We build duplication equipment and sell it to small disc duplicators. Their staff still pack films by hand: open a hinged DVD case, slip the printed sleeve behind its film, press in the disc and shut the case. We need an automatic packing line that does all of this from stacks of empty cases, sleeves and discs, with one person refilling it. It runs one shift a day in a clean, heated room. It goes in through ordinary doors and stands on an upper floor. We expect to build 20 lines a year.

The goods are fixed. Cases measure 191 x 136 x 15 mm, or 7.5 mm thick for slim ones; open, a standard case is 287 x 191 mm. Sleeves are 273 x 183 mm. Discs are 120 mm across and 1.2 mm thick, with a 15 mm hole, and weigh 16 g. Closed cases pass to the customer's own table or wrapper. The room supplies single-phase mains and dry air at 0.5 MPa.

| Need | Target or limit |
|---|---|
| Output | 20 cases a minute |
| Case types | standard and slim, changed over by hand |
| Stock on board | at least 60 standard cases and 200 discs |
| Space, guards shut | 3.3 m long, 1.7 m deep, 1.9 m high |
| Carrying in | every section through a 900 mm doorway |
| Mass | 320 kg at most |
| Mains | 230 V, 670 W |
| Height at which cases leave | 690 ± 20 mm |
| Stopping | any stop button or opened guard cuts all drives and air |
| Reach to moving parts | ISO 13857 |
| Parts and labour | below 30,000 dollars a line |

## Design

## Three seconds for a case

Twenty cases a minute leave 3.0 s each. Opening, sleeving, loading and closing can't follow one another on one case in that time, so four stations each work on a case of their own.

The loads are small. A filled case weighs about 0.1 kg and 120 discs weigh 1.92 kg. The harder forces are pulling a lid off its latches and snapping it shut.

## A straight belt with four modules

A dial would also move four cases at once. Four open cases around a square need a dial about 730 mm across. The inserter and the closer would face each other across it. Standing clear of it, at 650 and 500 mm deep, they make 1.88 m, against 1.7 m allowed. One long frame would fit the room but not the door.

I choose a straight belt, with the feeder and disc module in front, the inserter behind and the closer at the end. Each module has its own frame, power supply, valves and controller, and docks to the conveyor with steel angles. The widest, the feeder, is about 772 mm across with its hopper.

The belt runs at 755 mm. Cases must leave at no more than 710 mm, so the closer's nest lies 50 mm lower, at 705 mm.

## Letting one case fall

Cases stand like books on a stainless floor sloping at 42 degrees. In a flat upright stack of 36, the lowest case would carry 35 x 0.1 x 9.81 = 34 N. On the slope, with friction of 0.3, the push is 34 x (sin 42 - 0.3 cos 42) = 15 N. A clamp takes even that off the first case: it grips the second and third, a gate opens, and urethane tyres drive the first one down.

A single lane for 60 cases needs 900 mm of floor. With side walls running 160 mm past it, the module would be over 1 m wide and 1.90 m high, with nothing left under the height limit. Two lanes of 540 mm hold 540 / 15 = 36 cases each.

Three 20 mm vacuum cups hold the tray while three more pull the lid. They let go at 3 x 11 = 33 N, which is 33 x 0.142 = 4.7 N m at the opener's axis. The gear motor gives 3 N m continuously and 6 N m at peak, enough for a short pull.

## Getting a sleeve behind the film

The film lies tight on the case. Three lifters raise the spine 20 mm higher than the two halves, so the case bends back and the film goes slack. Two steel tongues then open it, and a fork pushes the sleeve home, 4 mm inside the case's edge.

A turned steel bar of about 1.1 kg presses the stack on the pick roller, and a retard pad lets one sleeve through. The driven nips are at most about 175 mm apart, so a 183 mm sleeve is held by one until the fork takes over.

## Discs centred on the way

Each stack stands between four rods. Their inner faces leave 93 / √2 - 5 - 60 = 0.8 mm around the disc. One head on crossed axes would carry that error to the case's hub. Instead, one head moves the disc 330 mm to a post, whose cone centres it by its hole, and a second head takes it to the case.

Two stacks share a turntable, so one takes over when the other runs out; both are refilled with the line halted. A screw lifts the working stack. Its 2 mm lead on an 8 mm thread locks itself, so it needs no brake.

## Folding and snapping shut

A flap folds the lid over and stays on it while a press snaps the latches. The 20 mm cylinder gives 314 mm² x 0.5 MPa = 157 N. If only the latch pad touches, 84 mm off centre, the two 10 mm guide rods share 13.2 N m: 6.6 N m over 92 mm³ is 72 MPa at their tapped ends. On a standard case, a second pad then meets the flap and takes this moment away.

For slim cases that pad comes off, and the hopper gate's two stop screws move to a second pair of holes. The press then travels 148 of its 150 mm.

## A few drives, used many times

The cost aim rules out servo drives on the linear axes. Five linear axes share one design: a stepper, a toothed belt and a ball rail, with a home switch and counted steps. Each gives 40 N at 600 mm/s. The case pusher needs under 10 N: about 0.8 kg at 6 m/s² is 5 N, plus friction.

Twelve short movements use twin-rod cylinders, which guide themselves and give 78 N. Three swinging axes use the same type of gear motor, one each. The opener and folder have spindles on their own bearings, so their motors carry no side load; the turntable rests on an acetal ring.

The conveyor's drum gives 1.25 N m / 0.03 m = 42 N, still far above the few newtons of belt friction. A gearbox of twice the ratio would pull 83 N, but carry a case 287 mm in 0.8 s instead of 0.4 s. The drum hangs under the bed because a 60 mm drum at the nose would widen the gap into the closer; the nose roller is only 30 mm. Moving the tail roller by 22 mm stretches the 4.4 m belt by 1 %.

## Made without moulds

At 20 lines a year, tooling wouldn't pay.

- **Frames:** sawn 30 x 30 mm aluminium profile. Panels screw into its slots wherever they are needed.
- **Decks:** laser-cut 8 mm aluminium, about 25 kg in all. Steel ones would weigh 73 kg and take the line to 328 kg.
- **Skins and guides:** flat or folded steel outside, and stainless steel for the hopper floor, the chutes and the paper channel. Most bends keep an inner radius of about the sheet's thickness.
- **Clear guards:** routed polycarbonate, 3 and 5 mm thick.
- **Small blocks:** milled in a few set-ups. Vacuum passages are straight holes from the edges, plugged with set screws.
- **Shafts and rollers:** turned one end after the other.

Motors, cylinders, rails, valves, hinges and controls are bought.

## One board, one stop loop

No module needs more than three stepper drivers and one motor bridge, so one board design serves all four. Its power plug belongs to a different connector series and fits no other socket.

Four stop buttons and the switches on the three hinged guards are to form one two-channel loop; those of the new hinged guards join it. A safety relay cuts the drives and vents the air without a processor. A check valve holds the press up.

Leads rise through grommets in the decks. Conduits with loops of 55 mm radius follow the two disc heads.

## Building and servicing it

Profiles get their slot nuts first; some posts take a second batch once their first rails are on. Axes, heads and rollers are built on the bench; many are screwed to the decks and lowered into the frames with them. The conveyor is set up first; then come the inserter, feeder, disc module and closer, and last the guard over the closer's entry. The belt has a laced joint, so it can be opened for replacement. A hood over the conveyor gives access to the disc module from behind.

## Check against the brief

- **Output: missed.** The first sequence has 17 steps in a row and takes 7.6 s: about 8 cases a minute. With steps overlapped, the inserter needs about 2.3 s of bare travel; a belt at half the speed would make that 2.7 s, which leaves little for valves and vacuum. The modules must work side by side, each with its own steps overlapped, and that sequence has still to be worked out. The full cycles of inserter and closer, and cases stopping from the belt's 0.69 m/s, have to be tested, and so does the output left after the halts for discs.
- **Case types:** standard cases are provided for; slim ones are to be tested. The flap stops 7.5 mm above a slim case's shut lid, so the press must close it alone, and its rods may carry the full 13.2 N m. Whether the M5 screw under each rod keeps its joint shut then has to be worked out.
- **Stock:** met, with 72 cases on the hopper floor and 240 discs. Changing stacks costs about 8 s every 120 discs, besides the halt for loading. At 20 a minute the cases last 3.6 minutes and the discs 12; a trial must show whether one person keeps up.
- **Space:** met, at about 2.94 x 1.51 x 1.66 m.
- **Doorway:** met, at about 772 mm.
- **Mass:** met, at an estimated 280 kg; the guards still to be drawn may add up to 40 kg. On the upper floor, 280 x 9.81 / (2.94 x 1.51) is about 620 N/m²; the buyer has yet to say what the floor bears.
- **Mains:** to be tested. Four 150 W supplies at full load and about 90 % efficiency draw 667 W, which leaves no real margin.
- **Exit height:** met, at 704.5 mm.
- **Stopping:** not shown yet. Leads link the four relays, but a circuit diagram must prove that any button or guard drops them all; stopping times are to be tested.
- **Reach: missed.** The closer's case slots are 19 mm high, which asks for 120 mm to whatever moves behind them. At the exit the discharge blade and the press keep that distance, and a tunnel of 83 mm keeps it for the stop finger too; one of 62 mm would leave about 99 mm. The blade's face stands 37 mm ahead of its carriage's middle, so that each case pushes the last one 2 mm clear of the tunnel; at 29 mm it would stay 6 mm inside. The pinch wheels at the entry are only 86 mm behind the guard, so a steel roof reaches 34 mm out from it between the case guides. Below the belt, the entry's sill rises to 5 mm under it; a straight sill would leave 18 mm open, about 87 mm from the discharge carriage.

  The rest of the line is still open. The space under the inserter's head is open for 230 mm above the belt, the disc module's hood ends 140 mm above it, the feeder's rear arch is open to about 185 mm above its track, and the disc loading opening is about 378 x 192 mm. All of these need guarding before sale, with covers over the belt from feeder to disc module, whose case slots are at most 20 mm high and 120 mm from whatever moves. The cover under the inserter's head, where jams are cleared, and a box round the outer disc stack, which stands out through its opening, must be hinged and switched into the stop loop; loading discs then halts the line. How the covers pass the lifters, stops and leads, and where their hinges and switches go, has still to be worked out.

  Two more openings miss the standard. Through the hopper's open top a hand reaches the clamp and tyres when a lane is empty, so it needs a guard. The sleeve tray's slot is 27 mm high, with the stack weight about 114 mm behind it; it must come down to 20 mm and stand 120 mm off.
- **Cost:** not costed; parts and hours must be priced before release. Shared axes, counted steps, one board and tool-free processes serve it.

Some risks remain. I expect missed feeds if the cases' friction is well above the assumed 0.3. The latch pull, the force to snap a case shut, the film opening and the sleeve path rest on sums and need testing. A stepper that loses steps won't notice until it next homes. Some signal plugs on the board share a pin count, so their leads must be numbered.

I haven't yet drawn the covers over the belt, the box round the disc stack, the guards for hopper and sleeve tray or the overlapped steps in the model that follows. I won't release it without all these guards, nor as a line for 20 cases a minute without the overlapped steps.

design.py (build123d, millimetres) builds the pieces and their assembly, and ends with product, the parts list, where each made piece names the folder of its shop programs. Its other words: bodies: what moves as one, the first standing still; joins: how the copies of a body hold; joints: a tree, each at 0 in the pose drawn; stops: copies that meet at the end of a range; couples: gears, screws, belts and cables; cables: drawn only; order: each copy with the way it comes from, and how far; show: about six seconds of the product at work; yearly: how many are made in a year; spec: the ratings, loads, sizes and flows of such a product; drives: what moves each axis; tools: tool points with their payload. Part 1 of 6:

FILE: design.py
"""DVD packing line: case feeder, sleeve inserter, disc module and closer on one belt conveyor.

Each module has its own origin, on the floor at its front left corner, and its single pieces are drawn from there.
"""
import functools
import itertools
import math
from collections import defaultdict, namedtuple
from contextlib import contextmanager

from build123d import *


# The work
CASE_L, CASE_W, CASE_T, SLIM_T = 191, 136, 15, 7.5
SLEEVE_W, SLEEVE_L = 273, 183
OPEN_W = 2 * CASE_W + CASE_T

# The line
LINE_Y, BELT_Z = 250, 755
DOCK_Z, DOCK_REACH = 726, 32  # angles that tie the modules to the conveyor
FRAME_Z, DECK_Z, ROOF_Z = 80, 620, 1200
PLATE, SKIN, SHEET, ANGLE, PANE, DOOR = 8, 1.5, 2, 3, 3, 5  # thicknesses
UNDER_DECK = DECK_Z - PLATE
PILLAR_D, PILLAR_H, TABLE_T = 16, 79, 6  # pillars carry the track and the nest

# Profile 30 x 30, slot 8
P, HALF = 30, 15
SLOT, LIP, SLOT_WIDE, SLOT_SIDE, SLOT_FLOOR, SLOT_DEEP, CORE, KEY_HOLE = 8.2, 2.2, 16.5, 5, 8.5, 9, 6.8, 7
PROFILE_R, SMOOTH_R = 2, 9
CORNER_L, CORNER_W, CORNER_T, CORNER_HOLE = 28, 20, 4, 17  # cast corner brackets

# Screws: ISO 7380, 4762 and 10642 heads (across, high, key), ISO 4032 nuts (across flats, high)
PITCH = {3: 0.5, 4: 0.7, 5: 0.8, 6: 1, 8: 1.25, 12: 1.75}
CLEAR = {3: 3.4, 4: 4.5, 5: 5.5, 6: 6.6, 8: 8.5, 12: 13}
LENGTHS = (5, 6, 8, 10, 12, 14, 16, 20, 25, 30, 35, 40, 45, 50, 55, 60)
HEADS = {"Button": {3: (5.7, 1.65, 2), 4: (7.6, 2.2, 2.5), 5: (9.5, 2.75, 3), 8: (14, 4.4, 5)}, "Cap": {3: (5.5, 3, 2.5), 4: (7, 4, 3), 5: (8.5, 5, 4)}, "Sunk": {5: (11.2, 0, 3)}}
NUTS = {3: (5.5, 2.4), 4: (7, 3.2), 5: (8, 4.7), 8: (13, 6.8), 12: (18, 10.8)}

# Motors: NEMA 17 face, and round gear motors (across, long, pilot, screw circle, screw, shaft length)
NEMA, NEMA_PITCH, NEMA_PILOT, NEMA_SHAFT = 42.3, 31, 22, 24
SWING_MOTOR, BELT_MOTOR = (36, 110, 20, 28, 3, 20), (42, 117, 24, 35, 4, 22)

# Seats and journals for 608 and 6801 bearings
SEAT_D, JOURNAL_D, SPINDLE_D = 21.99, 8.008, 12.008  # pressed
BONDED_D, SPINDLE_SEAT_D, SLIP = 22.03, 21.03, 0.02  # an outer ring that is bonded in; a stub is so much under its pulley's or hub's bore
BEARING_W, FLANGE_T, END_PLAY, STUB_L = 7, 1.5, 0.3, 19

# Swing unit: bearing block, spindle and hub
SWING_W, SWING_L, HUB_GAP, HUB_T, HUB_R, HUB_BORE = 36, 25, 2.5, 14, 11, 12

# Belt axis: size 15 miniature rail, GT2 belt on 20 teeth
SHORT, LONG, SLEEVE_PUSH = 330, 560, 100  # strokes
RUN_IN, BELT_OFF, BEAM_Y, BEAM_ROWS = 30, 36, (-30, 60), (-22, 52)
RAIL_W, RAIL_H, RAIL_PITCH, SLIDER_L, SLIDER_W, SLIDER_H, SLIDER_HOLES = 15, 10, 40, 42, 32, 16, (20, 25)
PULLEY_TEETH, PULLEY_R, GT2_T, GT2_W, GT2_Z = 20, 6.1, 1, 6, 12
FEED_TEETH, FEED_PULLEY_R = 40, 12.5
MOTOR_SPAN, INSERT_SPAN, CARRY_SPAN = 80, 105, SLEEVE_PUSH + 2 * RUN_IN  # between the pulleys of the rollers' belts
CARRIAGE_L, CARRIAGE_Z, LUG_Z, BUFFER_D, SENSOR_L, SENSOR_GAP = 40, 24, 7, 10, 32, 0.6
BELT_SET, WASHER_T = 0.8, 0.5  # the motor shifts so far either way, to tension the belt
BELT_BACK = BELT_OFF - PULLEY_R - GT2_T

# Twin-rod cylinder, pick plate and cups
TWIN_W, TWIN_T, TWIN_ENDS, TWIN_NOSE, TWIN_HOLE, TOOL_PITCH = 46, 17, 55, 10, 20, 32
SHORT_TWIN, TWIN_STROKE, LONG_TWIN = 30, 50, 75  # strokes
PICK_T, CUP_H, CUP_R, GALLERY_Z = 14, 18, 18, -6
CUP_BAR_L, CUP_PITCH = 92, 36
CUP_PROUD = 0.5  # the lips stand over their table, so that a case presses on them and they seal
HEAD_H = TWIN_NOSE + PICK_T + CUP_H  # from the cups' lips to the cylinder
FINGER_T = 12

# Doors and controls
HINGE_L, HINGE_T, HINGE_PITCH, OPENS = 48, 4.5, 30, 156
PIVOT_IN, PIVOT_Y = 7, 5  # the concealed hinge's pin, from the post and from the door's face
HANDLE_PITCH, STRIP_W, STRIP_T, SWITCH_T, STRIKE_T, STRIKE_PITCH = 110, 22, 5, 13, 4, 28
LOCK_AT, CAM_L, CAM_T, CAM_BACK = (85, 0, 310), 61, 2.5, 14.2
KEY_PITCH, DISPLAY_WINDOW, DISPLAY_PITCH = 44, (58, 12), 72

# Electrics
BOARD_L, BOARD_W, BOARD_T, BOARD_HOLES, SPACER_H = 180, 120, 1.6, (170, 110), 10
BOARD_AT, SUPPLY_AT, VALVES_AT, EJECTOR_AT, RELAY_AT, EARTH_AT = (95, 65), (80, 195), (242, 70), (205, 195), (285, 195), (20, 258)
TERMINAL_X, RELAY_H = 71, 60
SOCKET_ROW, SOCKET_END, SOCKET_H, WALL_HOLE, SERVICE_OFF = 44, 78, 9, 32, 70
SOCKETS = {
    "supply": (-72, -SOCKET_ROW), "safety": (-60, -SOCKET_ROW), "belt": (-40, -SOCKET_ROW), **{f"stepper {k + 1}": (26 * k - 14, -SOCKET_ROW) for k in range(3)}, "swing": (66, -SOCKET_ROW),
    **{f"pair {k + 1}": (14.5 * k - 76, SOCKET_ROW) for k in range(5)}, **{f"single {k + 1}": (12 * k - 4, SOCKET_ROW) for k in range(4)}, "valves": (60, SOCKET_ROW),
    "panel": (-SOCKET_END, 16), "relay": (-SOCKET_END, -4), "link in": (SOCKET_END, -6), "link out": (SOCKET_END, 14),
}

# Closer
C_W = 500
C_TOP = ROOF_Z - SHEET
C_TUB_Z, C_DOOR_Z, C_SILL_Z = 240, (625, 1165), 840
NEST_Z = DECK_Z + PILLAR_H + TABLE_T
C_TAIL_X = 135  # where the open case's trailing edge lies
C_SPINE_X, C_STOP_X = C_TAIL_X + OPEN_W / 2, C_TAIL_X + OPEN_W
NEST_HALF, LANE_HALF, FLAP_T, FLAP_L, NEST_GUIDE_L = 107, 97, 4, 100, 85
HUB_Y = LINE_Y + LANE_HALF + 1
SLOT_H, TUNNEL_L, ENTRY_L = 19, 83, 34  # ISO 13857: what moves lies 120 behind a slot of up to 20
PRESS_X, PRESS_STROKE, PRESS_Z, PRESS_T, PRESS_HEAD_Z, GUIDE_OFF, GUIDE_L = 320, 150, 872, 10, 917, 70, 230
FLAP_PAD_T = CASE_T - SLIM_T
PRESS_PAD_T = FLAP_PAD_T + FLAP_T
HANGER_OFF, HANGER_W, BRIDGE_W = 34, 44, 130
C_AXIS = (55, 82)

# Disc module
B_AT, B_W, B_D, B_HOOD_D, B_BASE_D = (-1260, -180), 650, 295, 570, 640
B_TOP = ROOF_Z - PANE
B_TUB_Z, B_DOOR_Z, B_HOOD_Z = 345, (812, 1165), 895
SHELF_D, SHELF_CUT, GUSSET_X, GUSSET_H = 155, 100, (125, 525), 170
TURN_AT, STATION, TURN_Z, TURN_W, ROD_PITCH, ROD_D, ROD_H, LIFT_HOLE = (213.5, 25), 100, 634, 120, 93, 10, 163, 55
PICK_Y, POST_X = TURN_AT[1] + STATION, TURN_AT[0] + SHORT
LIFT_STROKE, LIFT_FOOT_Z, LIFT_WALL_Y, LIFT_SCREW_X, LIFT_BLOCK_H, LIFT_PAD_Z = 172, 398, 160, 245, 30, 628
PLATTER_Z, PICK_Z, PLACE_Z = 765, 841, 800  # centring platter, and the cups' lips with the heads up
TRANSFER_Y, TRANSFER_Z, TRANSFER_AT, COLUMN_X, COLUMN_H = 217, 1065, 185, (240, 430), 505
PLACER_Y, PLACER_Z, PLACER_AT = 110, 1000, 90
ARM_OFF = 13.5  # from the transfer carriage to its head
INDEX_R, INDEX_D, CONE_H = 62, 10, 12  # the turntable's stop pins and the centring cone
B_PANEL = (225, 115)
CLIP_H, CLIP_T, CLIP_STAND = 11, 3, 25  # the conduits' clips

# Case feeder
A_AT, A_W, A_D, A_BAY_D = (-2350, -630), 740, 710, 480
A_BASE_Z, BASE_T, A_TOP, A_GUARD_Z, A_NOTCH_Z = 130, 5, 1140, 1085, 785
TRACK_Z = BELT_Z + 3.5  # level with the lane rails
A_DECK_Z = TRACK_Z - TABLE_T - PILLAR_H
A_LANE, A_TRACK_D, A_AXIS, STATION_Y = (558, 697), 760, (610, 640), 594  # the case is opened from STATION_Y on
OPENER_X, OPENER_REACH, OPENER_PARK, OPENER_SWING, CUPS_Y = 537, 142, 90, 190, 673
OPENER_DIP = 4  # the arm may sink so many degrees under the level, to press its cups on a lid
OPEN_TAIL_X = A_LANE[1] - OPEN_W - 2  # where the fences hold the open lid's edge
HOPPER_AT, HOPPER_SLOPE, HOPPER_L, HOPPER_FLOOR_L, HOPPER_Y, HOPPER_GAP = (232, 1180), 42, 700, 540, (40, 436), 21
PEDESTAL_X, HOOD_X, END_WALL_H = (300, 490), 30, CASE_W + 2
CLAMP_X, CLAMP_PAD, ESCAPEMENT_SET, SLIM_SET = 15, (40, 26, 10), 52, CASE_T - SLIM_T + 1  # the escapement
CHUTE_L, CHUTE_H, CHUTE_PLAY, CHUTE_LEG_X, RIB_PITCH, FENCE_H = 503, 48, 3, 420, 110, 20
ROLLER_R, TYRE_W, SHAFT_D = 20, 25, 12

# Sleeve inserter
S_AT, S_W, S_D, S_BODY_Y, S_TOP, S_NOSE_Z = (-1955, 175), 410, 650, 315, 1170, 985
S_CHEEKS, S_FRONT_Y, S_CHAMFER = (58, 352), 200, (60, 30)
TRAY_Z, TRAY_Y, TRAY_H = 1105, (-110, 198), 24
PICK_ROLLER_Y, GATE_Y, RETARD_GAP, INSERT_ROLLER_Y = 126, 156, 0.2, 222  # the paper path
WEIGHT_D, WEIGHT_RISE, WEIGHT_SLOPE = 25, 26, 60
SLEEVE_Z, TURN_Y, TURN_R, CHANNEL, SLEEVE_PLAY, NIP_SQUEEZE = 775.5, 263, 30, 5, 3, 0.4
LIFTER_Z, FLEX_OFF, FLEX_Z = 805, 110, 785  # the cups' lips on the spine and on the halves, with the case bent back
TONGUE_OFF, TONGUE_Y, FORK_OFF, SLEEVE_AXIS_Y = 92, (174, 330), 23, 430

# Conveyor
BELT_W, BELT_T, BED_W, SIDE_Z = 200, 1.5, 220, (710, 753)
TAIL_X, NOSE_X, DRUM_X, DRUM_Z, IDLER_R, DRUM_R = -1970, 108, -250, 640, 15, 30
END_Z = BELT_Z - BELT_T - IDLER_R
SNUB_Z, SNUB_OFF = END_Z - 2 * IDLER_R - BELT_T, DRUM_R + BELT_T + IDLER_R
LEG_X, LEG_Z, BRACE_Z = (-1900, -1430, -90), (FRAME_Z, 705), 150
DRIVE_X, DRIVE_Z, CONTROLLER_X = (-450, -185), 595, -530
GUIDE_X, GUIDE_Z, GUIDE_FLARE, GUIDES_AT = (-160, -85, 95), (757, 820), 30, (0, -1200)
LANE_RAIL_L, LANE_W, DRUM_TAB, CROWN = 310, CASE_L + 1, 66, 0.4
DROP_RAIL_L, DROP_W = 295, CASE_L + 5  # the lane that the feeder pushes a case into
TAIL_END, TAKE_UP, JACK_L = 35, 22, 50  # the tail roller stretches the belt by up to 1 %
COUPLING_L, STAND_OFF, STAND_PITCH, MOTOR_PLATE_W = 30, 32, 52, 66
SPOT_D, SPOT_DEPTH, SPOT_TIP_R = 4.2, 1.7, 2  # the coupling's set screw sits in a spot hole of the drum's stub
PINCH_R, PINCH_GAP, PINCH_RISE = 25, 6.5, 14

O, X, Y, Z = Vector(), Vector(1, 0, 0), Vector(0, 1, 0), Vector(0, 0, 1)


# ---------------------------------------------------------------- Features

PIECES, PLACES, HOLES, WINDOWS, AT_WORK = {}, defaultdict(list), defaultdict(list), defaultdict(list), []
Bore = namedtuple("Bore", "at along d depth tap pitch kind")  # kind: clear, sunk, reamed, tapped (through) or blind
ACROSS = {"x": (Plane.YZ, X), "y": (Plane.XZ, Y), "z": (Plane.XY, Z)}
CUT, SUNK = Mode.SUBTRACT, HEADS["Sunk"][5][0]

PROFILE = ("aluminium 6063-T6", "aluminium")
ALU = ("aluminium 6061-T6", "aluminium")
WHITE_ALU = ("aluminium 6061-T6", "#e9e6e2 paint")
WHITE = ("steel DC01", "#e9e6e2 paint")
GREY = ("steel DC01", "#8f8d90 paint")
ZINC = ("structural steel S355", "zinc steel")
BASE = ("mild steel S235", "#8f8d90 paint")
STAINLESS = ("stainless steel 304", "stainless steel")
TURNED = ("stainless steel 303", "stainless steel")
SHAFT_STEEL = ("steel C45", "zinc steel")
CLEAR_PC = ("PC", "clear")
ACETAL = ("acetal (POM)", "white plastic")


def piece(name, **entry):
    """Enters a piece in the parts list, and builds it once."""
    def register(make):
        @functools.cache
        @functools.wraps(make)
        def built():
            AT_WORK.append(name)
            part = make()
            AT_WORK.pop()
            return part
        PIECES[name], built.piece = entry, name
        return built
    return register


def made(name, stuff, **more):
    return piece(name, folder=name.lower().replace(" ", "_"), material=stuff[0], finish=stuff[1], **more)


def bought(name, sold_as, material, finish, grams, *threads, **more):
    return piece(name, bought=sold_as, material=material, finish=finish, grams=grams, **({"threads": list(threads)} if threads else {}), **more)


def thread(d, at, along, length, male=False, pitch=None):
    return {"male": male, "d": d, "pitch": pitch or PITCH[d], "from": list(at), "to": list(Vector(at) + along * length)}


def about(middle, width):
    return (middle - width / 2, middle + width / 2)


def grid(xs, ys, zs):
    """Every point with one of these x, y and z."""
    many = lambda v: v if isinstance(v, (tuple, list)) else (v,)
    return [Vector(x, y, z) for x in many(xs) for y in many(ys) for z in many(zs)]


def polar(r, angle):
    return r * math.cos(math.radians(angle)), r * math.sin(math.radians(angle))


def outline(*corners):
    """A sketch through corners (u, v), or (u, v, radius) where they are rounded."""
    with BuildSketch() as sketch:
        with BuildLine():
            Polyline(*[c[:2] for c in corners], close=True)
        make_face()
        for u, v, r in (c for c in corners if len(c) > 2):
            fillet(sketch.vertices().sort_by_distance((u, v, 0))[0], r)
    return sketch.sketch


def box(us, vs, r=0):
    """The corners of a rectangle."""
    return [(u, v, r)[: 3 if r else 2] for u, v in ((us[0], vs[0]), (us[1], vs[0]), (us[1], vs[1]), (us[0], vs[1]))]


def folds(t, *path):
    """The section of a folded sheet. One face follows the path and the metal lies to its left; bends have an inner radius of t, or a corner's own."""
    points = [Vector(p[:2]) for p in path]
    normals = [Z.cross((b - a).normalized()) for a, b in zip(points, points[1:])]
    near, far = [tuple(points[0])[:2]], [tuple(points[0] + normals[0] * t)[:2]]
    for corner, point, m, n in zip(path[1:], points[1:], normals, normals[1:]):
        r, left = corner[2] if len(corner) > 2 else t, m.cross(n).Z > 0
        mitre = point + (m + n) * (t / (1 + m.dot(n)))
        near.append((point.X, point.Y, r + t * left))
        far.append((mitre.X, mitre.Y, r + t * (not left)))
    return outline(*near, tuple(points[-1])[:2], tuple(points[-1] + normals[-1] * t)[:2], *far[::-1])


def prism(sketch, axis, span, mode=Mode.ADD):
    """Extrudes a sketch along x (drawn in y, z), y (drawn in x, z) or z (drawn in x, y)."""
    plane, way = ACROSS[axis]
    extrude(Pos(way * min(span)) * (plane * sketch), amount=abs(span[1] - span[0]), dir=way, mode=mode)


def block(xs, ys, zs, mode=Mode.ADD):
    with Locations((min(xs), min(ys), min(zs))):
        Box(abs(xs[1] - xs[0]), abs(ys[1] - ys[0]), abs(zs[1] - zs[0]), align=Align.MIN, mode=mode)


def pins(points, along, d, length, mode=Mode.ADD):
    with Locations(*[Plane(p, z_dir=along) for p in points]):
        Cylinder(d / 2, length, align=(Align.CENTER, Align.CENTER, Align.MIN), mode=mode)


def hexagon(af, span, mode=Mode.ADD):
    prism(outline(*[polar(af / math.sqrt(3), 60 * k) for k in range(6)]), "z", span, mode)


def spun(*corners, mode=Mode.ADD):
    """Revolves an outline (r, z) about z."""
    revolve(Plane.XZ * outline(*corners), Axis.Z, mode=mode)


def note(name, at, along, d, depth, tap=0, pitch=0, kind="clear"):
    """Enters a hole in a piece's hole table, unless a like copy has asked for it."""
    new = Bore(tuple(round(v, 3) + 0 for v in at), tuple(round(v, 6) + 0 for v in along), d, round(depth, 3), round(tap, 3), pitch, kind)
    mouths = [Vector(new.at)] + [Vector(new.at) + Vector(new.along) * depth] * (kind != "blind")
    if not any(old.d == d and abs(Vector(old.along).dot(Vector(new.along))) > 0.99 and min((Vector(old.at) - m).length for m in mouths) < 0.01 for old in HOLES[name]):
        HOLES[name].append(new)


def bore(at, along, d, depth, tap=0, kind="clear", pitch=None):
    """A hole of the piece being built; it takes the place of one that a screw has asked for."""
    HOLES[AT_WORK[-1]] = [h for h in HOLES[AT_WORK[-1]] if (Vector(h.at) - Vector(at)).length > 0.01]
    note(AT_WORK[-1], at, along, d, depth, tap, (pitch or PITCH[d]) if tap else 0, kind)


def drill():
    """Cuts the piece's windows and its hole table. A blind hole goes on under its thread at the core size, and ends in the drill's point."""
    for place, (w, h), depth in WINDOWS[AT_WORK[-1]]:
        with Locations(place):
            Box(w, h, depth, align=(Align.CENTER, Align.CENTER, Align.MAX), mode=CUT)
    tools = []
    for h in HOLES[AT_WORK[-1]]:
        core = (h.d - h.pitch) / 2
        rim = [(h.d / 2, 0), (h.d / 2, h.depth), (0, h.depth)]
        if h.kind == "sunk":
            rim[:1] = [(SUNK / 2, 0), (h.d / 2, (SUNK - h.d) / 2)]
        if h.kind == "blind":
            rim[1:] = [(h.d / 2, h.tap), (core, h.tap)] * bool(h.tap) + [(core, h.depth), (0, h.depth + 0.6 * core)]
        tools.append(Plane(h.at, z_dir=h.along) * Solid.revolve(Face(Wire.make_polygon([(r, 0, z) for r, z in [(0, -0.1), (rim[0][0], -0.1), *rim[h.kind != "sunk":]]])), 360, Axis.Z))
    if tools:
        add(tools, mode=CUT)


def flat(axis, span, corners, *windows):
    """A plate across an axis, with its windows and holes."""
    with BuildPart() as plate:
        prism(outline(*corners), axis, span)
        for window in windows:
            prism(outline(*window), axis, span, CUT)
        drill()
    return plate.part


def folded(axis, span, t, *path):
    """A sheet whose bends all run along one axis, with its holes."""
    with BuildPart() as sheet:
        prism(folds(t, *path), axis, span)
        drill()
    return sheet.part


def turned(*corners):
    with BuildPart() as part:
        spun(*corners)
        drill()
    return part.part


def pillar(d, length, screw, ends=(0, 1), edge=0.5):
    """A round bar on z = 0, chamfered, and tapped at its ends."""
    for end in ends:
        bore((0, 0, end * length), Z * (1 - 2 * end), screw, 2.6 * screw + 3, 2.6 * screw, "blind")
    return turned((0, 0), (d / 2 - edge, 0), (d / 2, edge), (d / 2, length - edge), (d / 2 - edge, length), (0, length))


@functools.cache
def profile_section(smooth):
    """Four slots and a core hole; a smooth profile has a round corner at -x -y, and the two slots beside it closed."""
    half = [(HALF - LIP, SLOT_WIDE / 2), (HALF - SLOT_SIDE, SLOT_WIDE / 2), (HALF - SLOT_DEEP, SLOT_FLOOR / 2)]
    with BuildSketch() as section:
        add(outline((-HALF, -HALF, SMOOTH_R if smooth else PROFILE_R), *box((-HALF, HALF), (-HALF, HALF), PROFILE_R)[1:]))
        Circle(CORE / 2, mode=CUT)
        with PolarLocations(0, 4):
            add(outline(*half, *[(u, -v) for u, v in half[::-1]]), mode=CUT)
        with PolarLocations(HALF, 2 if smooth else 4, angular_range=180 if smooth else 360):
            Rectangle(2 * LIP + 1, SLOT, mode=CUT)
    return section.sketch


def profile(length, smooth=False):
    with BuildPart() as bar:
        prism(profile_section(smooth), "z", (0, length))
        drill()
    return bar.part


# ---------------------------------------------------------------- Fitting: places, screws with their holes, order

ORDER, BODIES, JOINS, JOINTS, STOPS, COUPLES, DRIVES, TOOLS, CABLES = [], defaultdict(list), [], [], [], [], [], [], []
FRAMES, STEPS, BODY, BARS, BODY_OF, SENSORS = [Location()], [ORDER], ["frame"], {}, {}, {}
REACH = 400  # how far a piece is carried to its place


def seat(at=O, z=Z, x=None):
    return Plane(at, x_dir=x or (X if abs(z.X) < 0.9 else Y), z_dir=z).location


def point(p, place=None):
    return ((place or FRAMES[-1]) * Pos(Vector(p))).position


def heading(v, place=None):
    return point(v, place) - point(O, place)


def numbers(v):
    return [round(n, 4) + 0 for n in v]


def name_of(copy):
    return copy.rpartition("-")[0]


def place_of(copy):
    return PLACES[name_of(copy)][int(copy.rpartition("-")[2]) - 1]


@contextmanager
def within(place):
    FRAMES.append(FRAMES[-1] * place)
    yield
    FRAMES.pop()


@contextmanager
def moving(body):
    BODY.append(body)
    yield
    BODY.pop()


def way_in(way, travel, path):
    return {"path": [numbers(heading(move)) for move in path]} if path else {"from": numbers(heading(way)), "travel": travel}


@contextmanager
def bench(name, place=Location(), way=Z, travel=REACH, path=()):
    """A group that is built aside, and then comes to its place from one side."""
    step = {"put": ["@" + name], **way_in(way, travel, path)}
    STEPS.append([])
    with within(place):
        yield
    steps = STEPS.pop()
    STEPS[-1] += [{"group": name, "steps": steps}, step]


def enter(name, place, body=None):
    PLACES[name].append(FRAMES[-1] * place)
    copy = f"{name}-{len(PLACES[name])}"
    BODY_OF[copy] = body or BODY[-1]
    BODIES[BODY_OF[copy]].append(copy)
    return copy


def step(copies, way, travel=REACH, steps=None, path=(), **more):
    (STEPS[-1] if steps is None else steps).append({"put": list(copies), **way_in(way, travel, path), **more})


def put(name, at=O, z=Z, x=None, way=None, travel=REACH, **more):
    copy = enter(name, seat(at, z, x))
    step([copy], way or z, travel, **more)
    return copy


def put_pair(fixed, moves, body, at=O, z=Z, x=None, way=None):
    """The fixed and the moving part of one bought unit."""
    pair = enter(fixed, seat(at, z, x)), enter(moves, seat(at, z, x), body)
    step(pair, way or z)
    return pair


def hole(copy, at, along, d, depth, tap=0, kind="clear", pitch=None):
    own = place_of(copy).inverse() * FRAMES[-1]
    note(name_of(copy), point(at, own), heading(along, own), d, depth, tap, (pitch or PITCH[d]) if tap else 0, kind)


def window(copy, size, depth):
    WINDOWS[name_of(copy)].append((place_of(copy).inverse() * FRAMES[-1], size, depth))


def screw_name(head, d, length):
    name = f"{head} screw M{d}x{length}"
    PIECES[name] = {"bought": {"Button": "ISO7380", "Cap": "ISO4762", "Sunk": "ISO10642", "Set": "ISO4026"}[head] + f" M{d}x{length}"}
    return name


def nuts(d, points, along):
    name = f"Nut M{d}"
    PIECES[name] = {"bought": f"ISO4032 M{d}"}
    step([enter(name, seat(p, along)) for p in points], along, 8 * d)


def slot_nut(copy, at, along):
    """A nut in the slot under a point of a profile's face; it is slid in before the profile is fitted, and its spring ball keeps it in place."""
    lengthwise = heading(Z, FRAMES[-1].inverse() * place_of(copy))
    load = next(load for load, beyond in BARS[copy]["nuts"][::-1] if beyond(point(at)))
    load["put"].append(enter("Slot nut", seat(at + along * LIP, -along, lengthwise), BODY_OF[copy]))
    own = point(at, place_of(copy).inverse() * FRAMES[-1])
    if BARS[copy]["smooth"] and min(own.X, own.Y) < 1 - HALF:
        hole(copy, at, along, CLEAR[5], LIP)


def screws(points, along, d, layers, into, deep=None, head="Button", room=5, short=0, path=()):
    """Screws through layers (copy, thickness) into a profile's slot or core, a nut, a bought unit's thread, or a tapped hole: through a wall of `deep`, else blind."""
    grip = sum(t for _, t in layers)
    in_slot = into in BARS and abs(heading(along).dot(heading(Z, place_of(into)))) < 0.5
    tapped = into != "nut" and not in_slot and "folder" in PIECES[name_of(into)]
    stock = [n for n in LENGTHS if n != 14 or d == 3]
    if into == "nut" or in_slot or not deep:
        length = min(n for n in stock if n >= grip + (NUTS[d][1] + 1 if into == "nut" else LIP + 0.9 * d if in_slot else 1.4 * d))
    else:
        length = max(n for n in stock if n <= grip + deep - (short if tapped else 0.5))
    for p in map(Vector, points):
        for copy, t in layers:
            if copy:
                hole(copy, p, along, CLEAR[d], t, kind="sunk" if head == "Sunk" else "clear")
            p += along * t
        if in_slot:
            slot_nut(into, p, along)
        elif tapped and deep:
            hole(into, p, along, d, deep, deep, "tapped")
        elif tapped:
            tap = math.ceil(length - grip + 1.5 * PITCH[d])
            hole(into, p, along, d, tap + math.ceil(2 * PITCH[d]), tap, "blind")
    step([enter(screw_name(head, d, length), seat(p, -along)) for p in points], -along, length + room, path=path)
    if into == "nut":
        nuts(d, [Vector(p) + along * grip for p in points], along)


def set_screw(copy, tip, outward, d, length, wall, room=5):
    """A set screw whose tip bears on a shaft, through `wall` of the hub; it goes in with thread locker."""
    hole(copy, Vector(tip) + outward * wall, -outward, d, wall, wall, "tapped")
    put(screw_name("Set", d, length), Vector(tip) + outward * length, outward, travel=wall + room)


def bar(name, at, along=Z, x=None, way=Z, smooth=False, travel=1300):
    """A profile, loaded on the bench with its slot nuts and end screws."""
    with bench(f"{name} {len(PLACES[name]) + 1}, loaded", way=way, travel=travel):
        copy = put(name, at, along, x)
        step([], along, 1200)
        BARS[copy] = {"steps": STEPS[-1], "nuts": [(STEPS[-1][-1], lambda p: True)], "smooth": smooth}
    return copy


def tie(name, a, b, one, other, way, smooth=False):
    """A rail between two profiles whose axes pass a and b. The heads of its end screws slide in their slots, and are tightened through a key hole."""
    along = (b - a).normalized()
    copy = bar(name, a + along * HALF, along, -Z if smooth else Z, way, smooth)
    for member, at, inward in ((one, a, along), (other, b, -along)):
        if member:
            hole(member, at - inward * HALF, inward, KEY_HOLE, P)
            hole(copy, at + inward * HALF, inward, 8, 23, 20, "blind")
            step([enter(screw_name("Button", 8, 20), seat(at + inward * (HALF - LIP), -inward))], -inward, 25, BARS[copy]["steps"])
    return copy


def rail(name, one, other, z, way=Z, smooth=False):
    """A rail between two posts."""
    a, b = (point(O, FRAMES[-1].inverse() * place_of(post)) for post in (one, other))
    return tie(name, Vector(a.X, a.Y, z), Vector(b.X, b.Y, z), one, other, way, smooth)


def nuts_follow(posts, way, z):
    """A post's slot nuts beyond z go in behind the rail that has just been fitted there."""
    for post in posts:
        step([], way, 1200)
        BARS[post]["nuts"].append((STEPS[-1][-1], lambda p: (p.Z - z) * way.Z > 0))


def joint(name, kind, at, axis, span=None, on="frame", **more):
    JOINTS.append({"name": name, "type": kind, "on": on, "moves": name, "at": numbers(point(at)), "axis": numbers(heading(axis)), **({"range": list(span)} if span else {}), **more})


def stop(name, at, one, other):
    STOPS.append({"joint": name, "at": at, "between": [one, other]})


def drive(name, by, rated, peak, speed, brake=False):
    DRIVES.append({"joint": name, "by": list(by), "rated": rated, "peak": peak, "speed": speed, "brake": brake})


def in_order(steps):
    """The steps, without the groups of profiles that carry nothing."""
    out, bare = [], {}
    for s in steps:
        if "group" in s:
            inner = in_order(s["steps"])
            if len(inner) > 1:
                out.append({**s, "steps": inner})
            else:
                bare["@" + s["group"]] = inner[0]["put"]
        elif s["put"]:
            out.append({**s, "put": bare.get(s["put"][0], s["put"])})
    return out


# ---------------------------------------------------------------- Standard parts and bought units

@functools.cache
def make_screw(head, d, length):
    across, high, key = HEADS[head][d] if head != "Set" else (d, 0, d / 2)
    with BuildPart() as screw:
        tip = [(0, -length), (0.38 * d, -length), (d / 2, 0.12 * d - length), (d / 2, (d - across) / 2 * (head == "Sunk"))]
        crown = {"Set": [], "Sunk": [(across / 2, 0)], "Cap": [(across / 2, 0), (across / 2, 0.9 * high), (0.45 * across, high)], "Button": [(across / 2, 0), (across / 2, 0.15 * high), (0.42 * across, 0.55 * high), (0.66 * key, high)]}[head]
        spun(*tip, *crown, (0, high))
        hexagon(key, (high - 0.55 * (high or d), high), CUT)
    return screw.part


def nut(d, af, high):
    with BuildPart() as part:
        hexagon(af, (0, high))
        pins([O], Z, d, high, CUT)
    return part.part


@functools.cache
def make_nut(d):
    return nut(d, *NUTS[d])


@piece("Washer", bought="ISO7089 M3")
def make_washer():
    with BuildPart() as washer:
        spun(*box((1.6, 3.5), (0, WASHER_T)))
    return washer.part


@bought("Spacer washer", "spacer washer 4.3 x 9 x 2", "stainless steel", "stainless steel", 1)
def make_spacer_washer():
    with BuildPart() as washer:
        spun(*box((2.15, 4.5), (0, SHEET)))
    return washer.part


@bought("Bearing spacer", "bearing spacer ring 8.2 x 12 x 4", "stainless steel", "stainless steel", 2)
def make_bearing_spacer():
    """It lies between a bearing of the tail roller and the side plate, and bridges the slot"""
    return ring(8.2, 12, width=(BED_W - IDLER_L) / 2)


@bought("Contact washer", "toothed contact washer 5.3 x 16 x 2, hardened", "spring steel", "zinc steel", 3)
def make_contact_washer():
    with BuildPart() as washer:
        spun(*box((2.65, 8), (0, SHEET)))
    return washer.part


@bought("Slot nut", "T-slot nut with spring ball for 30 x 30 profile, slot 8, M5", "mild steel", "zinc steel", 5, thread(5, O, -Z, 5))
def make_slot_nut():
    with BuildPart() as part:
        prism(outline((-7, 0), (-7, -2.8), (-5, -5), (5, -5), (7, -2.8), (7, 0)), "x", about(0, 13))
        pins([O], -Z, 5, 5, CUT)
        pins([(4.6, 0, -5)], -Z, 3, SLOT_DEEP - LIP - 5)  # the ball
    return part.part


@bought("Corner bracket", "cast corner bracket 28 x 28 x 20 for 30 x 30 profile", "aluminium", "aluminium", 14)
def make_corner_bracket():
    with BuildPart() as bracket:
        prism(outline((0, 0), (CORNER_L, 0), (CORNER_L, CORNER_T), (CORNER_T, CORNER_L), (0, CORNER_L)), "y", about(0, CORNER_W))
        block((CORNER_T, CORNER_L), about(0, CORNER_W - 5), (CORNER_T, CORNER_L), CUT)
        pins([X * CORNER_HOLE], Z, CLEAR[5], CORNER_T, CUT)
        pins([Z * CORNER_HOLE], X, CLEAR[5], CORNER_T, CUT)
    return bracket.part


def foot(d, base, top, lug=0):
    """A lug along x takes an anchor bolt."""
    with BuildPart() as part:
        if lug:
            prism(outline((0, -0.48 * base), (lug + 32, 0, 11), (0, 0.48 * base)), "z", (0, 4))
            pins([X * (lug - 12)], Z, 9, 4, CUT)
        spun((0, 0), (base / 2, 0), (base / 2, 6, 2), (0.36 * base, 17, 12), (d, 22), (d / 2, 22), (d / 2, top - 1), (d / 2 - 1, top), (0, top))
        hexagon(1.5 * d, (22, 29))
    return part.part


@bought("Foot", "levelling foot M8 x 70, steel base 50 with rubber pad", "mild steel", "chrome", 110, thread(8, Z * 29, Z, 69, True))
def make_foot():
    return foot(8, 50, FRAME_Z + 18)


@bought("Anchor foot", "levelling foot M8 x 70, steel base 50 with anchor lug", "mild steel", "chrome", 160, thread(8, Z * 29, Z, 69, True))
def make_anchor_foot():
    return foot(8, 50, FRAME_Z + 18, 65)


@bought("Cabinet foot", "levelling foot M12 x 120, steel base 66 with anchor lug", "mild steel", "chrome", 340, thread(12, Z * 29, Z, 119, True))
def make_cabinet_foot():
    return foot(12, 66, A_BASE_Z + 18, 70)


HINGE = "torque hinge 48 x 48 for profiles, die-cast, friction set up to 4 N m"
HOOD_HINGE = "asymmetric torque hinge 48 x 48 for profiles, stainless, 7 N m against closing, 4 N m against opening"


def hinge_leaf(side):
    """The pin runs along x at z = HINGE_T; the fixed leaf lies at -y."""
    middle = about(0, HINGE_L / 3)
    with BuildPart() as leaf:
        block(about(0, HINGE_L), (side * (HINGE_T + 0.2), side * HINGE_L / 2), (0, HINGE_T))
        for span in [middle] if side > 0 else [(-HINGE_L / 2, middle[0] - 0.1), (middle[1] + 0.1, HINGE_L / 2)]:
            pins([(span[0], 0, HINGE_T)], X, 2 * HINGE_T - 0.2, span[1] - span[0])
            block(span, (0, side * HINGE_T * 2), (0.1, HINGE_T))
        pins([(-HINGE_L / 2, 0, HINGE_T)], X, 4.1 if side > 0 else 4, HINGE_L, CUT if side > 0 else Mode.ADD)
        pins(grid(about(0, HINGE_PITCH), side * HALF, 0), Z, CLEAR[5], HINGE_T, CUT)
    return leaf.part


@bought("Hinge base", HINGE, "zinc", "aluminium", 36)
def make_hinge_base():
    return hinge_leaf(-1)


@bought("Hinge leaf", HINGE, "zinc", "aluminium", 30)
def make_hinge_leaf():
    return hinge_leaf(1)


@bought("Hood hinge base", HOOD_HINGE, "stainless steel", "stainless steel", 42)
def make_hood_hinge_base():
    return hinge_leaf(-1)


@bought("Hood hinge leaf", HOOD_HINGE, "stainless steel", "stainless steel", 35)
def make_hood_hinge_leaf():
    return hinge_leaf(1)


PIVOT = "concealed pin hinge for inset sheet doors, 105 degrees"
PIVOT_SCREWS, LEAF_SCREWS = grid(PIVOT_IN - 2, HALF - PIVOT_Y, about(0, 32)), grid((-12, -24), SKIN - PIVOT_Y, 5)


@bought("Pivot base", PIVOT, "mild steel", "zinc steel", 14)
def make_pivot_base():
    with BuildPart() as base:
        block((PIVOT_IN - 2, PIVOT_IN), (6, 16), about(0, 44))
        prism(outline((PIVOT_IN, 9), (PIVOT_IN, 15), (-2.5, 15, 4), (-2.5, -2.5, 2), (2, -2.5, 2), (2, 9, 2)), "z", (-6, -0.1))
        pins([Z * -0.1], Z, 4, 10.2)
        pins([Z * 10.1], Z, 6, 1)
        pins(PIVOT_SCREWS, X, CLEAR[5], 2, CUT)
    return base.part


@bought("Pivot leaf", PIVOT, "mild steel", "zinc steel", 10, *[thread(3, p, Y, 4.5) for p in LEAF_SCREWS])
def make_pivot_leaf():
    face = SKIN - PIVOT_Y
    with BuildPart() as leaf:
        block((-30, 0), (face, face + 4.5), (0, 10))
        pins([O], Z, 6.8, 10)
        pins([O], Z, 4.1, 10, CUT)
        pins(LEAF_SCREWS, Y, 3, 4.5, CUT)
    return leaf.part


HANDLE_THREADS = [thread(5, p, Z, 10) for p in grid(about(0, HANDLE_PITCH), 0, 0)]


def bow_handle():
    end = HANDLE_PITCH / 2
    with BuildPart() as handle:
        prism(outline((-end - 7, 0), (-end - 7, 38, 26), (end + 7, 38, 26), (end + 7, 0), (end - 7, 0), (end - 7, 27, 14), (7 - end, 27, 14), (7 - end, 0)), "y", about(0, 14))
        pins(grid(about(0, HANDLE_PITCH), 0, 0), Z, 5, 10, CUT)
    return handle.part


@bought("Handle", "bow handle, 110 between M5 inserts", "PA6", "black plastic", 35, *HANDLE_THREADS)
def make_handle():
    return bow_handle()


@bought("Hood handle", "aluminium bow handle, 110 between M5 threads", "aluminium", "aluminium", 75, *HANDLE_THREADS)
def make_hood_handle():
    return bow_handle()


@bought("Door switch", "coded magnetic safety switch, 2 NC contacts, 24 V 0.4 A, with through plug", "PA6", "black plastic", 35)
def make_door_switch():
    with BuildPart() as switch:
        block(about(0, 56), (DOOR + STRIKE_T + 1 - HALF, HALF - 5), (0, SWITCH_T))
        pins(grid(about(0, 40), 0, 0), Z, CLEAR[5], SWITCH_T, CUT)
    return switch.part


STRIKE_HOLES = grid(about(0, STRIKE_PITCH), 0, 0)


@bought("Door strike", "coded magnet actuator for the safety switch, two M3 threads", "stainless steel", "stainless steel", 10, *[thread(3, p, Z, STRIKE_T) for p in STRIKE_HOLES])
def make_door_strike():
    with BuildPart() as strike:
        block(about(0, 40), about(0, 10), (0, STRIKE_T))
        pins(STRIKE_HOLES, Z, 3, STRIKE_T, CUT)
    return strike.part


@bought("Door stop", "door stop for 30 x 30 profile, 56 long", "PA6", "#d8d4d0 plastic", 16)
def make_door_stop():
    with BuildPart() as buffer:
        prism(outline(*box(about(0, 56), about(0, 2 * (HALF - DOOR)), 2)), "z", (0, SWITCH_T))
        pins(grid(about(0, 40), 0, 0), Z, CLEAR[5], SWITCH_T, CUT)
    return buffer.part


@bought("Pull", "recessed pull 76 x 40, snap-in, for sheet of 1.5", "ABS", "black plastic", 18)
def make_pull():
    with BuildPart() as pull:
        prism(outline(*box(about(0, 76), about(0, 40), 4)), "z", (0, 2))
        block(about(0, 68), about(0, 32), (-20, 0))
        prism(outline((-16.5, -SKIN), (-16, -6), (16, -6), (16.5, -SKIN)), "x", about(0, 16))
        block(about(0, 65), about(0, 29), (-18.5, 2), CUT)
    return pull.part


LOCK = "quarter-turn cabinet lock 22, black, with detents and a square key"


@bought("Lock", LOCK, "zinc", "black paint", 35, thread(22, O, -Z, 14, True, 1.5))
def make_lock():
    with BuildPart() as lock:
        spun((5.55, -14), (11, -14), (11, 0), (14, 0), (13, 4), (8, 4), (8, -2), (5.55, -2))
    return lock.part


@bought("Lock spindle", LOCK, "zinc", "black paint", 15, thread(4, Z * (0.5 - CAM_BACK - CAM_T), Z, 8))
def make_lock_spindle():
    end = 0.5 - CAM_BACK - CAM_T
    with BuildPart() as spindle:
        spun((0, -CAM_BACK), (5.5, -CAM_BACK), (5.5, -1.9), (7.5, -1.9), (7.5, -1), (0, -1))
        block(about(0, 7), about(0, 7), (-1, 3))
        block(about(0, 6), about(0, 6), (end, -CAM_BACK))
        pins([Z * end], Z, 4, 8, CUT)
    return spindle.part


@bought("Lock cam", "cranked cam for a quarter-turn lock, square 6", "mild steel", "zinc steel", 20)
def make_lock_cam():
    face = [(8, -CAM_BACK), (-25, -CAM_BACK), (-31, 3 - CAM_BACK), (-CAM_L, 3 - CAM_BACK)]
    with BuildPart() as cam:
        prism(outline(*face, *[(x, z - CAM_T) for x, z in face[::-1]]), "y", about(0, 16))
        block(about(0, 6.1), about(0, 6.1), (-CAM_BACK - CAM_T, 0), CUT)
    return cam.part


@bought("Panel nut", "panel nut M22 x 1.5", "mild steel", "zinc steel", 10, thread(22, O, Z, 7, pitch=1.5))
def make_panel_nut():
    return nut(22, 27, 7)


NEMA_HOLES = grid(about(0, NEMA_PITCH), about(0, NEMA_PITCH), 0)
STEPPER, LIFT_MOTOR = "NEMA 17 stepper motor 42 x 48, D shaft 5, 0.55 N m, 2 A", "lead screw stepper motor 17 x 40, Tr8 x 2, 200 long, 1.7 A"


def stepper_case(length, shaft):
    with BuildPart() as case:
        block(about(0, NEMA), about(0, NEMA), (-length, 0))
        chamfer(case.edges().filter_by(Axis.Z), 4.5)
        pins([O], Z, NEMA_PILOT, 2)
        pins([Z * 2], -Z, shaft + 0.1, 20, CUT)
        pins([Z * -8], -Z, 22.2, 20, CUT)
        pins(NEMA_HOLES, -Z, 3, 4.5, CUT)
    return case.part


def motor_shaft(d, length, flat_length=0):
    """With the end of its rotor."""
    with BuildPart() as shaft:
        pins([Z * -8.1], Z, d, length + 8.1)
        pins([Z * -8.1], -Z, 22, 19.8)
        if flat_length:
            block((d / 2 - (0.5 if d < 6 else 1), d), (-d, d), (length - flat_length, length), CUT)
    return shaft.part


@bought("Stepper", STEPPER, "laminated steel", "black paint", 310, *[thread(3, p, -Z, 4.5) for p in NEMA_HOLES])
def make_stepper():
    return stepper_case(48, 5)


@bought("Stepper shaft", STEPPER, "stainless steel", "ground steel", 60)
def make_stepper_shaft():
    return motor_shaft(5, NEMA_SHAFT, 15)


@bought("Lift motor", LIFT_MOTOR, "laminated steel", "black paint", 230, *[thread(3, p, -Z, 4.5) for p in NEMA_HOLES])
def make_lift_motor():
    return stepper_case(40, 8)


@bought("Lift screw", LIFT_MOTOR, "stainless steel 304", "rolled steel", 110, thread(8, Z * 3, Z, 197, True, 2))
def make_lift_screw():
    return motor_shaft(8, 200)


LIFT_NUT_HOLES = grid(0, about(0, 16), 0)


@bought("Lift nut", LIFT_MOTOR, "brass", "brass", 14, thread(8, Z * -5, Z, 15, pitch=2))
def make_lift_nut():
    with BuildPart() as part:
        spun((4.05, -5), (5.1, -5), (5.1, -3.5), (11, -3.5), (11, 0), (5.1, 0), (5.1, 10), (4.05, 10))
        pins(LIFT_NUT_HOLES, -Z, 3.5, 3.5, CUT)
    return part.part


def face_holes(motor):
    return [Vector(polar(motor[3] / 2, 45 + 90 * k)) for k in range(4)]


def gear_motor(motor):
    d, length, pilot, _, screw, _ = motor
    with BuildPart() as case:
        spun((4.05, 2.5), (pilot / 2, 2.5), (pilot / 2, 0), (d / 2, 0), (d / 2, -0.4 * length), (d / 2 - 0.5, -0.4 * length), (d / 2 - 0.5, -length, 2), (0, -length), (0, -28), (11.1, -28), (11.1, -8), (4.05, -8))
        pins(face_holes(motor), -Z, screw, 7, CUT)
    return case.part


SWING_SOLD, BELT_SOLD = "DC motor with planetary gearbox 36, 100 to 1, Hall encoder, 24 V 1.3 A, 3 N m at 60 rpm", "DC motor with planetary gearbox 42, 25 to 1, 24 V 2.8 A, 1.5 N m"


@bought("Swing motor", SWING_SOLD, "steel", "zinc steel", 360, *[thread(3, p, -Z, 7) for p in face_holes(SWING_MOTOR)])
def make_swing_motor():
    return gear_motor(SWING_MOTOR)


@bought("Swing motor shaft", SWING_SOLD, "steel", "ground steel", 60)
def make_swing_motor_shaft():
    return motor_shaft(8, SWING_MOTOR[5], 15)


@bought("Belt motor", BELT_SOLD, "steel", "zinc steel", 640, *[thread(4, p, -Z, 7) for p in face_holes(BELT_MOTOR)])
def make_belt_motor():
    return gear_motor(BELT_MOTOR)


@bought("Belt motor shaft", BELT_SOLD, "steel", "ground steel", 60)
def make_belt_motor_shaft():
    return motor_shaft(8, BELT_MOTOR[5], 16)


def pulley_rim(r=PULLEY_R, teeth=PULLEY_TEETH):
    """Flanges and GT2 teeth, about the belt's middle."""
    flange = round(r) + 2
    spun((0, -4.5), (flange, -4.5), (flange, -3.5), (r, -3.5), (r, 3.5), (flange, 3.5), (flange, 4.5), (0, 4.5))
    pins([(*polar(r - 0.15, 360 * k / teeth), -3.5) for k in range(teeth)], Z, 1.2, 7, CUT)


def hub_pulley(d, hub, *rim):
    with BuildPart() as pulley:
        pulley_rim(*rim)
        pins([Z * -4.5], -Z, hub, 7)
        pins([Z * 4.5], -Z, d, 16, CUT)
        pins([Z * -8], X, 3, hub / 2, CUT)
    return pulley.part


@bought("Pulley", "GT2 pulley with hub, 20 teeth, bore 5, one set screw", "aluminium", "aluminium", 6, thread(3, (2.5, 0, -8), X, 5.5))
def make_pulley():
    return hub_pulley(5, 16)


@bought("Roller pulley", "GT2 pulley with hub, 20 teeth, bore 8, one set screw", "aluminium", "aluminium", 5, thread(3, (4, 0, -8), X, 4))
def make_roller_pulley():
    return hub_pulley(8, 16)


@bought("Feed pulley", "GT2 pulley with hub, 40 teeth, bore 12, one set screw", "aluminium", "aluminium", 15, thread(3, (6, 0, -8), X, 5))
def make_feed_pulley():
    return hub_pulley(SHAFT_D, 22, FEED_PULLEY_R, FEED_TEETH)


COUPLING_SCREWS = grid(4, 0, (7, COUPLING_L - 7))


@bought("Coupling", "flexible jaw coupling 25 x 30, bores 8 and 8, 9 N m", "aluminium", "aluminium", 32, *[thread(4, p, X, 8.5) for p in COUPLING_SCREWS])
def make_coupling():
    with BuildPart() as coupling:
        spun(*box((4, 12.5), (0, COUPLING_L)))
        pins(grid(0, 0, [p.Z for p in COUPLING_SCREWS]), X, 4, 12.5, CUT)
    return coupling.part


IDLER = "toothed idler GT2, 20 teeth, on two ball bearings, with stand-off, bore 4"


@bought("Idler pulley", IDLER, "aluminium", "aluminium", 4)
def make_idler_pulley():
    with BuildPart() as pulley:
        pulley_rim()
        pins([Z * 4.5], -Z, 7.05, 9, CUT)
    return pulley.part


@bought("Idler sleeve", IDLER, "bearing steel", "ground steel", 6)
def make_idler_sleeve():
    with BuildPart() as sleeve:
        spun((2.1, -GT2_Z), (5, -GT2_Z), (5, -4.6), (3.5, -4.6), (3.5, 4.6), (4.5, 4.6), (4.5, 6), (2.1, 6))
    return sleeve.part


def toothed_belt(centres, far=PULLEY_R):
    """The teeth lie in the pulleys' grooves and aren't drawn"""
    def loop(grow):
        a, b = PULLEY_R + grow, far + grow
        lean = 90 + math.degrees(math.asin((b - a) / centres))
        (u, v), (s, t) = polar(a, lean), polar(b, lean)
        with BuildSketch() as inside:
            with BuildLine():
                ThreePointArc((u, v), (-a, 0), (u, -v))
                Line((u, -v), (centres + s, -t))
                ThreePointArc((centres + s, -t), (centres + b, 0), (centres + s, t))
                Line((centres + s, t), (u, v))
            make_face()
        return inside.sketch
    with BuildPart() as belt:
        prism(loop(GT2_T), "z", about(0, GT2_W))
        prism(loop(0), "z", about(0, GT2_W), CUT)
    return belt.part


@bought("Short belt", "timing belt GT2, 6 wide, endless, 820 long, 410 teeth", "rubber", "black rubber", 6, flexible=True)
def make_short_belt():
    return toothed_belt(SHORT + 2 * RUN_IN)


@bought("Long belt", "timing belt GT2, 6 wide, endless, 1280 long, 640 teeth", "rubber", "black rubber", 9, flexible=True)
def make_long_belt():
    return toothed_belt(LONG + 2 * RUN_IN)


@bought("Sleeve belt", "timing belt GT2, 6 wide, endless, 360 long, 180 teeth", "rubber", "black rubber", 3, flexible=True)
def make_sleeve_belt():
    return toothed_belt(CARRY_SPAN)


@bought("Insert belt", "timing belt GT2, 6 wide, endless, 250 long, 125 teeth", "rubber", "black rubber", 2, flexible=True)
def make_insert_belt():
    return toothed_belt(INSERT_SPAN)


@bought("Motor belt", "timing belt GT2, 6 wide, endless, 200 long, 100 teeth", "rubber", "black rubber", 2, flexible=True)
def make_motor_belt():
    return toothed_belt(MOTOR_SPAN)


@bought("Feed belt", "timing belt GT2, 6 wide, endless, 220 long, 110 teeth", "rubber", "black rubber", 2, flexible=True)
def make_feed_belt():
    return toothed_belt(MOTOR_SPAN, FEED_PULLEY_R)


GUIDEWAY = "profile rail and carriage miniature 15, cut to length, 4.61 kN"
SLIDER_THREADS = grid(about(0, SLIDER_HOLES[0]), about(0, SLIDER_HOLES[1]), SLIDER_H)


def rail_holes(stroke):
    count = int((stroke + SLIDER_L - 12) // RAIL_PITCH) + 1
    return [Vector(stroke / 2 + RAIL_PITCH * (k - (count - 1) / 2), 0, RAIL_H - 4.5) for k in range(count)]

def rail_section(play):
    w, h = RAIL_W / 2 + play, RAIL_H + play
    half = [(w, 0), (w, 4.5 + play), (w - 1.2, 5.8 + play), (w - 1.2, 6.8 - play), (w, 8 - play), (w, h)]
    return outline(*half, *[(-u, v) for u, v in half[::-1]])


def guide_rail(stroke):
    """The carriage runs from x = 0 to the stroke."""
    with BuildPart() as part:
        prism(rail_section(0), "x", (-SLIDER_L / 2, stroke + SLIDER_L / 2))
        pins(rail_holes(stroke), -Z, 3.5, RAIL_H, CUT)
        pins(rail_holes(stroke), Z, 6, RAIL_H, CUT)
    return part.part


@bought("Short guide rail", GUIDEWAY, "bearing steel", "ground steel", 390)
def make_short_guide_rail():
    return guide_rail(SHORT)


@bought("Long guide rail", GUIDEWAY, "bearing steel", "ground steel", 630)
def make_long_guide_rail():
    return guide_rail(LONG)


@bought("Lift guide rail", GUIDEWAY, "bearing steel", "ground steel", 225)
def make_lift_guide_rail():
    return guide_rail(LIFT_STROKE)


@bought("Sleeve guide rail", GUIDEWAY, "bearing steel", "ground steel", 150)
def make_sleeve_guide_rail():
    return guide_rail(SLEEVE_PUSH)


@bought("Slider", GUIDEWAY, "bearing steel", "ground steel", 59, *[thread(3, p, -Z, 4.5) for p in SLIDER_THREADS])
def make_slider():
    with BuildPart() as slider:
        block(about(0, 27), about(0, SLIDER_W), (4, SLIDER_H))
        block(about(0, SLIDER_L), about(0, SLIDER_W - 1), (4, SLIDER_H - 0.5))
        prism(rail_section(0.04), "x", about(0, SLIDER_L), CUT)
        pins(SLIDER_THREADS, -Z, 3, 4.5, CUT)
    return slider.part


@bought("Buffer", "urethane end stop 10 x 12 on a steel stud M4", "steel and urethane", "black plastic", 3, thread(4, O, -Z, 6, True))
def make_buffer():
    with BuildPart() as buffer:
        spun((0, -6), (2, -6), (2, 0), (BUFFER_D / 2, 0), (BUFFER_D / 2, 12, 1), (0, 12))
    return buffer.part


def sensor_barrel():
    with BuildPart() as sensor:
        spun((0, 0), (4, 0), (4, -28), (2.5, -SENSOR_L), (0, -SENSOR_L))
    return sensor.part


@bought("Home sensor", "proximity switch M8 x 1, range 2, 24 V, NPN", "brass", "chrome", 15, thread(8, O, -Z, 28, True, 1))
def make_home_sensor():
    return sensor_barrel()


@bought("Case sensor", "diffuse photoelectric switch M8 x 1, 24 V, NPN", "brass", "chrome", 15, thread(8, O, -Z, 28, True, 1))
def make_case_sensor():
    return sensor_barrel()


@bought("Sensor nut", "lock nut M8 x 1", "brass", "chrome", 2, thread(8, O, Z, 3, pitch=1))
def make_sensor_nut():
    return nut(8, 12, 3)


TWINS = {SHORT_TWIN: "Short twin cylinder", TWIN_STROKE: "Twin cylinder", LONG_TWIN: "Long twin cylinder"}
TWIN = "twin-rod air cylinder 10 x {} with two reed switches, 78 N at 5 bar"
TWIN_RODS = grid(about(0, 20), TWIN_T / 2, 0)
TOOL_HOLES = grid(about(0, TOOL_PITCH), TWIN_T / 2, -TWIN_NOSE)
TOOL_THREADS = [thread(4, p, Z, 7.5) for p in TOOL_HOLES]


def twin_holes(stroke):
    return (TWIN_HOLE, stroke + TWIN_ENDS - TWIN_HOLE)


def twin_body(stroke):
    """It is screwed on with its face y = 0; the rods go out to -z."""
    with BuildPart() as body:
        block(about(0, TWIN_W), (0, TWIN_T), (0, stroke + TWIN_ENDS))
        pins(TWIN_RODS, Z, 6.06, 8, CUT)
        pins([p + Z * 8 for p in TWIN_RODS], Z, 10, stroke + 6, CUT)
        pins(grid(0, 0, twin_holes(stroke)), Y, CLEAR[4], TWIN_T, CUT)
        pins(grid(TWIN_W / 2, TWIN_T / 2, (11, stroke + 11)), -X, 5, 5, CUT)  # ports
        for x in (-17, 17):
            block(about(x, 4), (TWIN_T - 3, TWIN_T), (0, stroke + TWIN_ENDS), CUT)  # grooves for the reed switches
    return body.part


def twin_rods(stroke):
    with BuildPart() as rods:
        block(about(0, TWIN_W - 2), (1, TWIN_T - 1), (-TWIN_NOSE, -2))
        pins([p - Z * 2 for p in TWIN_RODS], Z, 6, stroke + 10)
        pins([p + Z * (stroke + 8) for p in TWIN_RODS], Z, 9.9, 6)
        pins(TOOL_HOLES, Z, 4, 7.5, CUT)
    return rods.part


@bought("Short twin cylinder", TWIN.format(SHORT_TWIN), "aluminium", "aluminium", 155)
def make_short_twin_cylinder():
    return twin_body(SHORT_TWIN)


@bought("Short twin cylinder rods", TWIN.format(SHORT_TWIN), "steel", "chrome", 42, *TOOL_THREADS)
def make_short_twin_cylinder_rods():
    return twin_rods(SHORT_TWIN)


@bought("Twin cylinder", TWIN.format(TWIN_STROKE), "aluminium", "aluminium", 190)
def make_twin_cylinder():
    return twin_body(TWIN_STROKE)


@bought("Twin cylinder rods", TWIN.format(TWIN_STROKE), "steel", "chrome", 50, *TOOL_THREADS)
def make_twin_cylinder_rods():
    return twin_rods(TWIN_STROKE)


@bought("Long twin cylinder", TWIN.format(LONG_TWIN), "aluminium", "aluminium", 235)
def make_long_twin_cylinder():
    return twin_body(LONG_TWIN)


@bought("Long twin cylinder rods", TWIN.format(LONG_TWIN), "steel", "chrome", 61, *TOOL_THREADS)
def make_long_twin_cylinder_rods():
    return twin_rods(LONG_TWIN)


PRESS_CYLINDER = "round air cylinder 20 x 150, ISO 6432, with two reed switches, 157 N at 5 bar"
ROD_PORT = Vector(13.5, 0, 8)


@bought("Press cylinder", PRESS_CYLINDER, "stainless steel 304 and aluminium", "aluminium", 190, thread(22, O, -Z, 20, True, 1.5), thread(10, ROD_PORT, -X, 7, pitch=1))
def make_press_cylinder():
    top = PRESS_STROKE + 60
    with BuildPart() as body:
        spun((4.05, -20), (11, -20), (11, 0), (13.5, 0), (13.5, 16), (10.65, 16), (10.65, top - 16), (13.5, top - 16), (13.5, top), (0, top), (0, top - 16), (10, top - 16), (10, 16), (4.05, 16))
        pins([ROD_PORT], -X, 10, 7, CUT)
    return body.part


@bought("Press cylinder rod", PRESS_CYLINDER, "stainless steel", "chrome", 105, thread(8, Z * -24, -Z, 20, True))
def make_press_cylinder_rod():
    with BuildPart() as rod:
        spun((0, -44), (4, -44), (4, PRESS_STROKE + 16), (9.95, PRESS_STROKE + 16), (9.95, PRESS_STROKE + 44), (0, PRESS_STROKE + 44))
    return rod.part


@bought("Check valve", "pilot-operated check valve M10 x 1, for 4 mm tube, 10 bar", "brass", "chrome", 28, thread(10, O, -Z, 6, True, 1))
def make_check_valve():
    with BuildPart() as valve:
        spun((1.5, -6), (5, -6), (5, 0), (7, 0), (7, 22), (4.5, 22), (4.5, 30), (1.5, 30))
        pins([Z * 14], Y, 9, 16)  # pilot port
    return valve.part


BUSH_HOLES = grid(about(0, 29), 0, 6)


@bought("Ball bush", "linear ball bush 10 x 19 x 29, oval flange", "bearing steel", "ground steel", 60)
def make_ball_bush():
    with BuildPart() as bush:
        prism(outline(*box(about(0, 40), about(0, 25), 11)), "z", (0, 6))
        pins([O], -Z, 19, 23)
        pins([Z * 6], -Z, 10.02, 29, CUT)
        pins(BUSH_HOLES, -Z, CLEAR[4], 6, CUT)
    return bush.part


def cup(d):
    r = d / 2
    with BuildPart() as part:
        spun((1.1, 4.5), (2.5, 4.5), (2.5, 0), (4.2, 0), (4.2, -6), (r - 0.6, -9), (r / 2 + 0.3, -12), (r, -CUP_H), (r - 1, -CUP_H), (r / 2 - 0.9, -12), (1.1, -7))
    return part.part


CUP_STEM = thread(5, O, Z, 4.5, True)


@bought("Small cup", "silicone bellows cup 10 on a brass stem M5, 3 N", "brass and silicone", "#c9b99a rubber", 2.5, CUP_STEM)
def make_small_cup():
    return cup(10)


@bought("Cup", "silicone bellows cup 15 on a brass stem M5, 6 N", "brass and silicone", "#c9b99a rubber", 3, CUP_STEM)
def make_cup():
    return cup(15)


@bought("Large cup", "silicone bellows cup 20 on a brass stem M5, 11 N", "brass and silicone", "#c9b99a rubber", 4, CUP_STEM)
def make_large_cup():
    return cup(20)
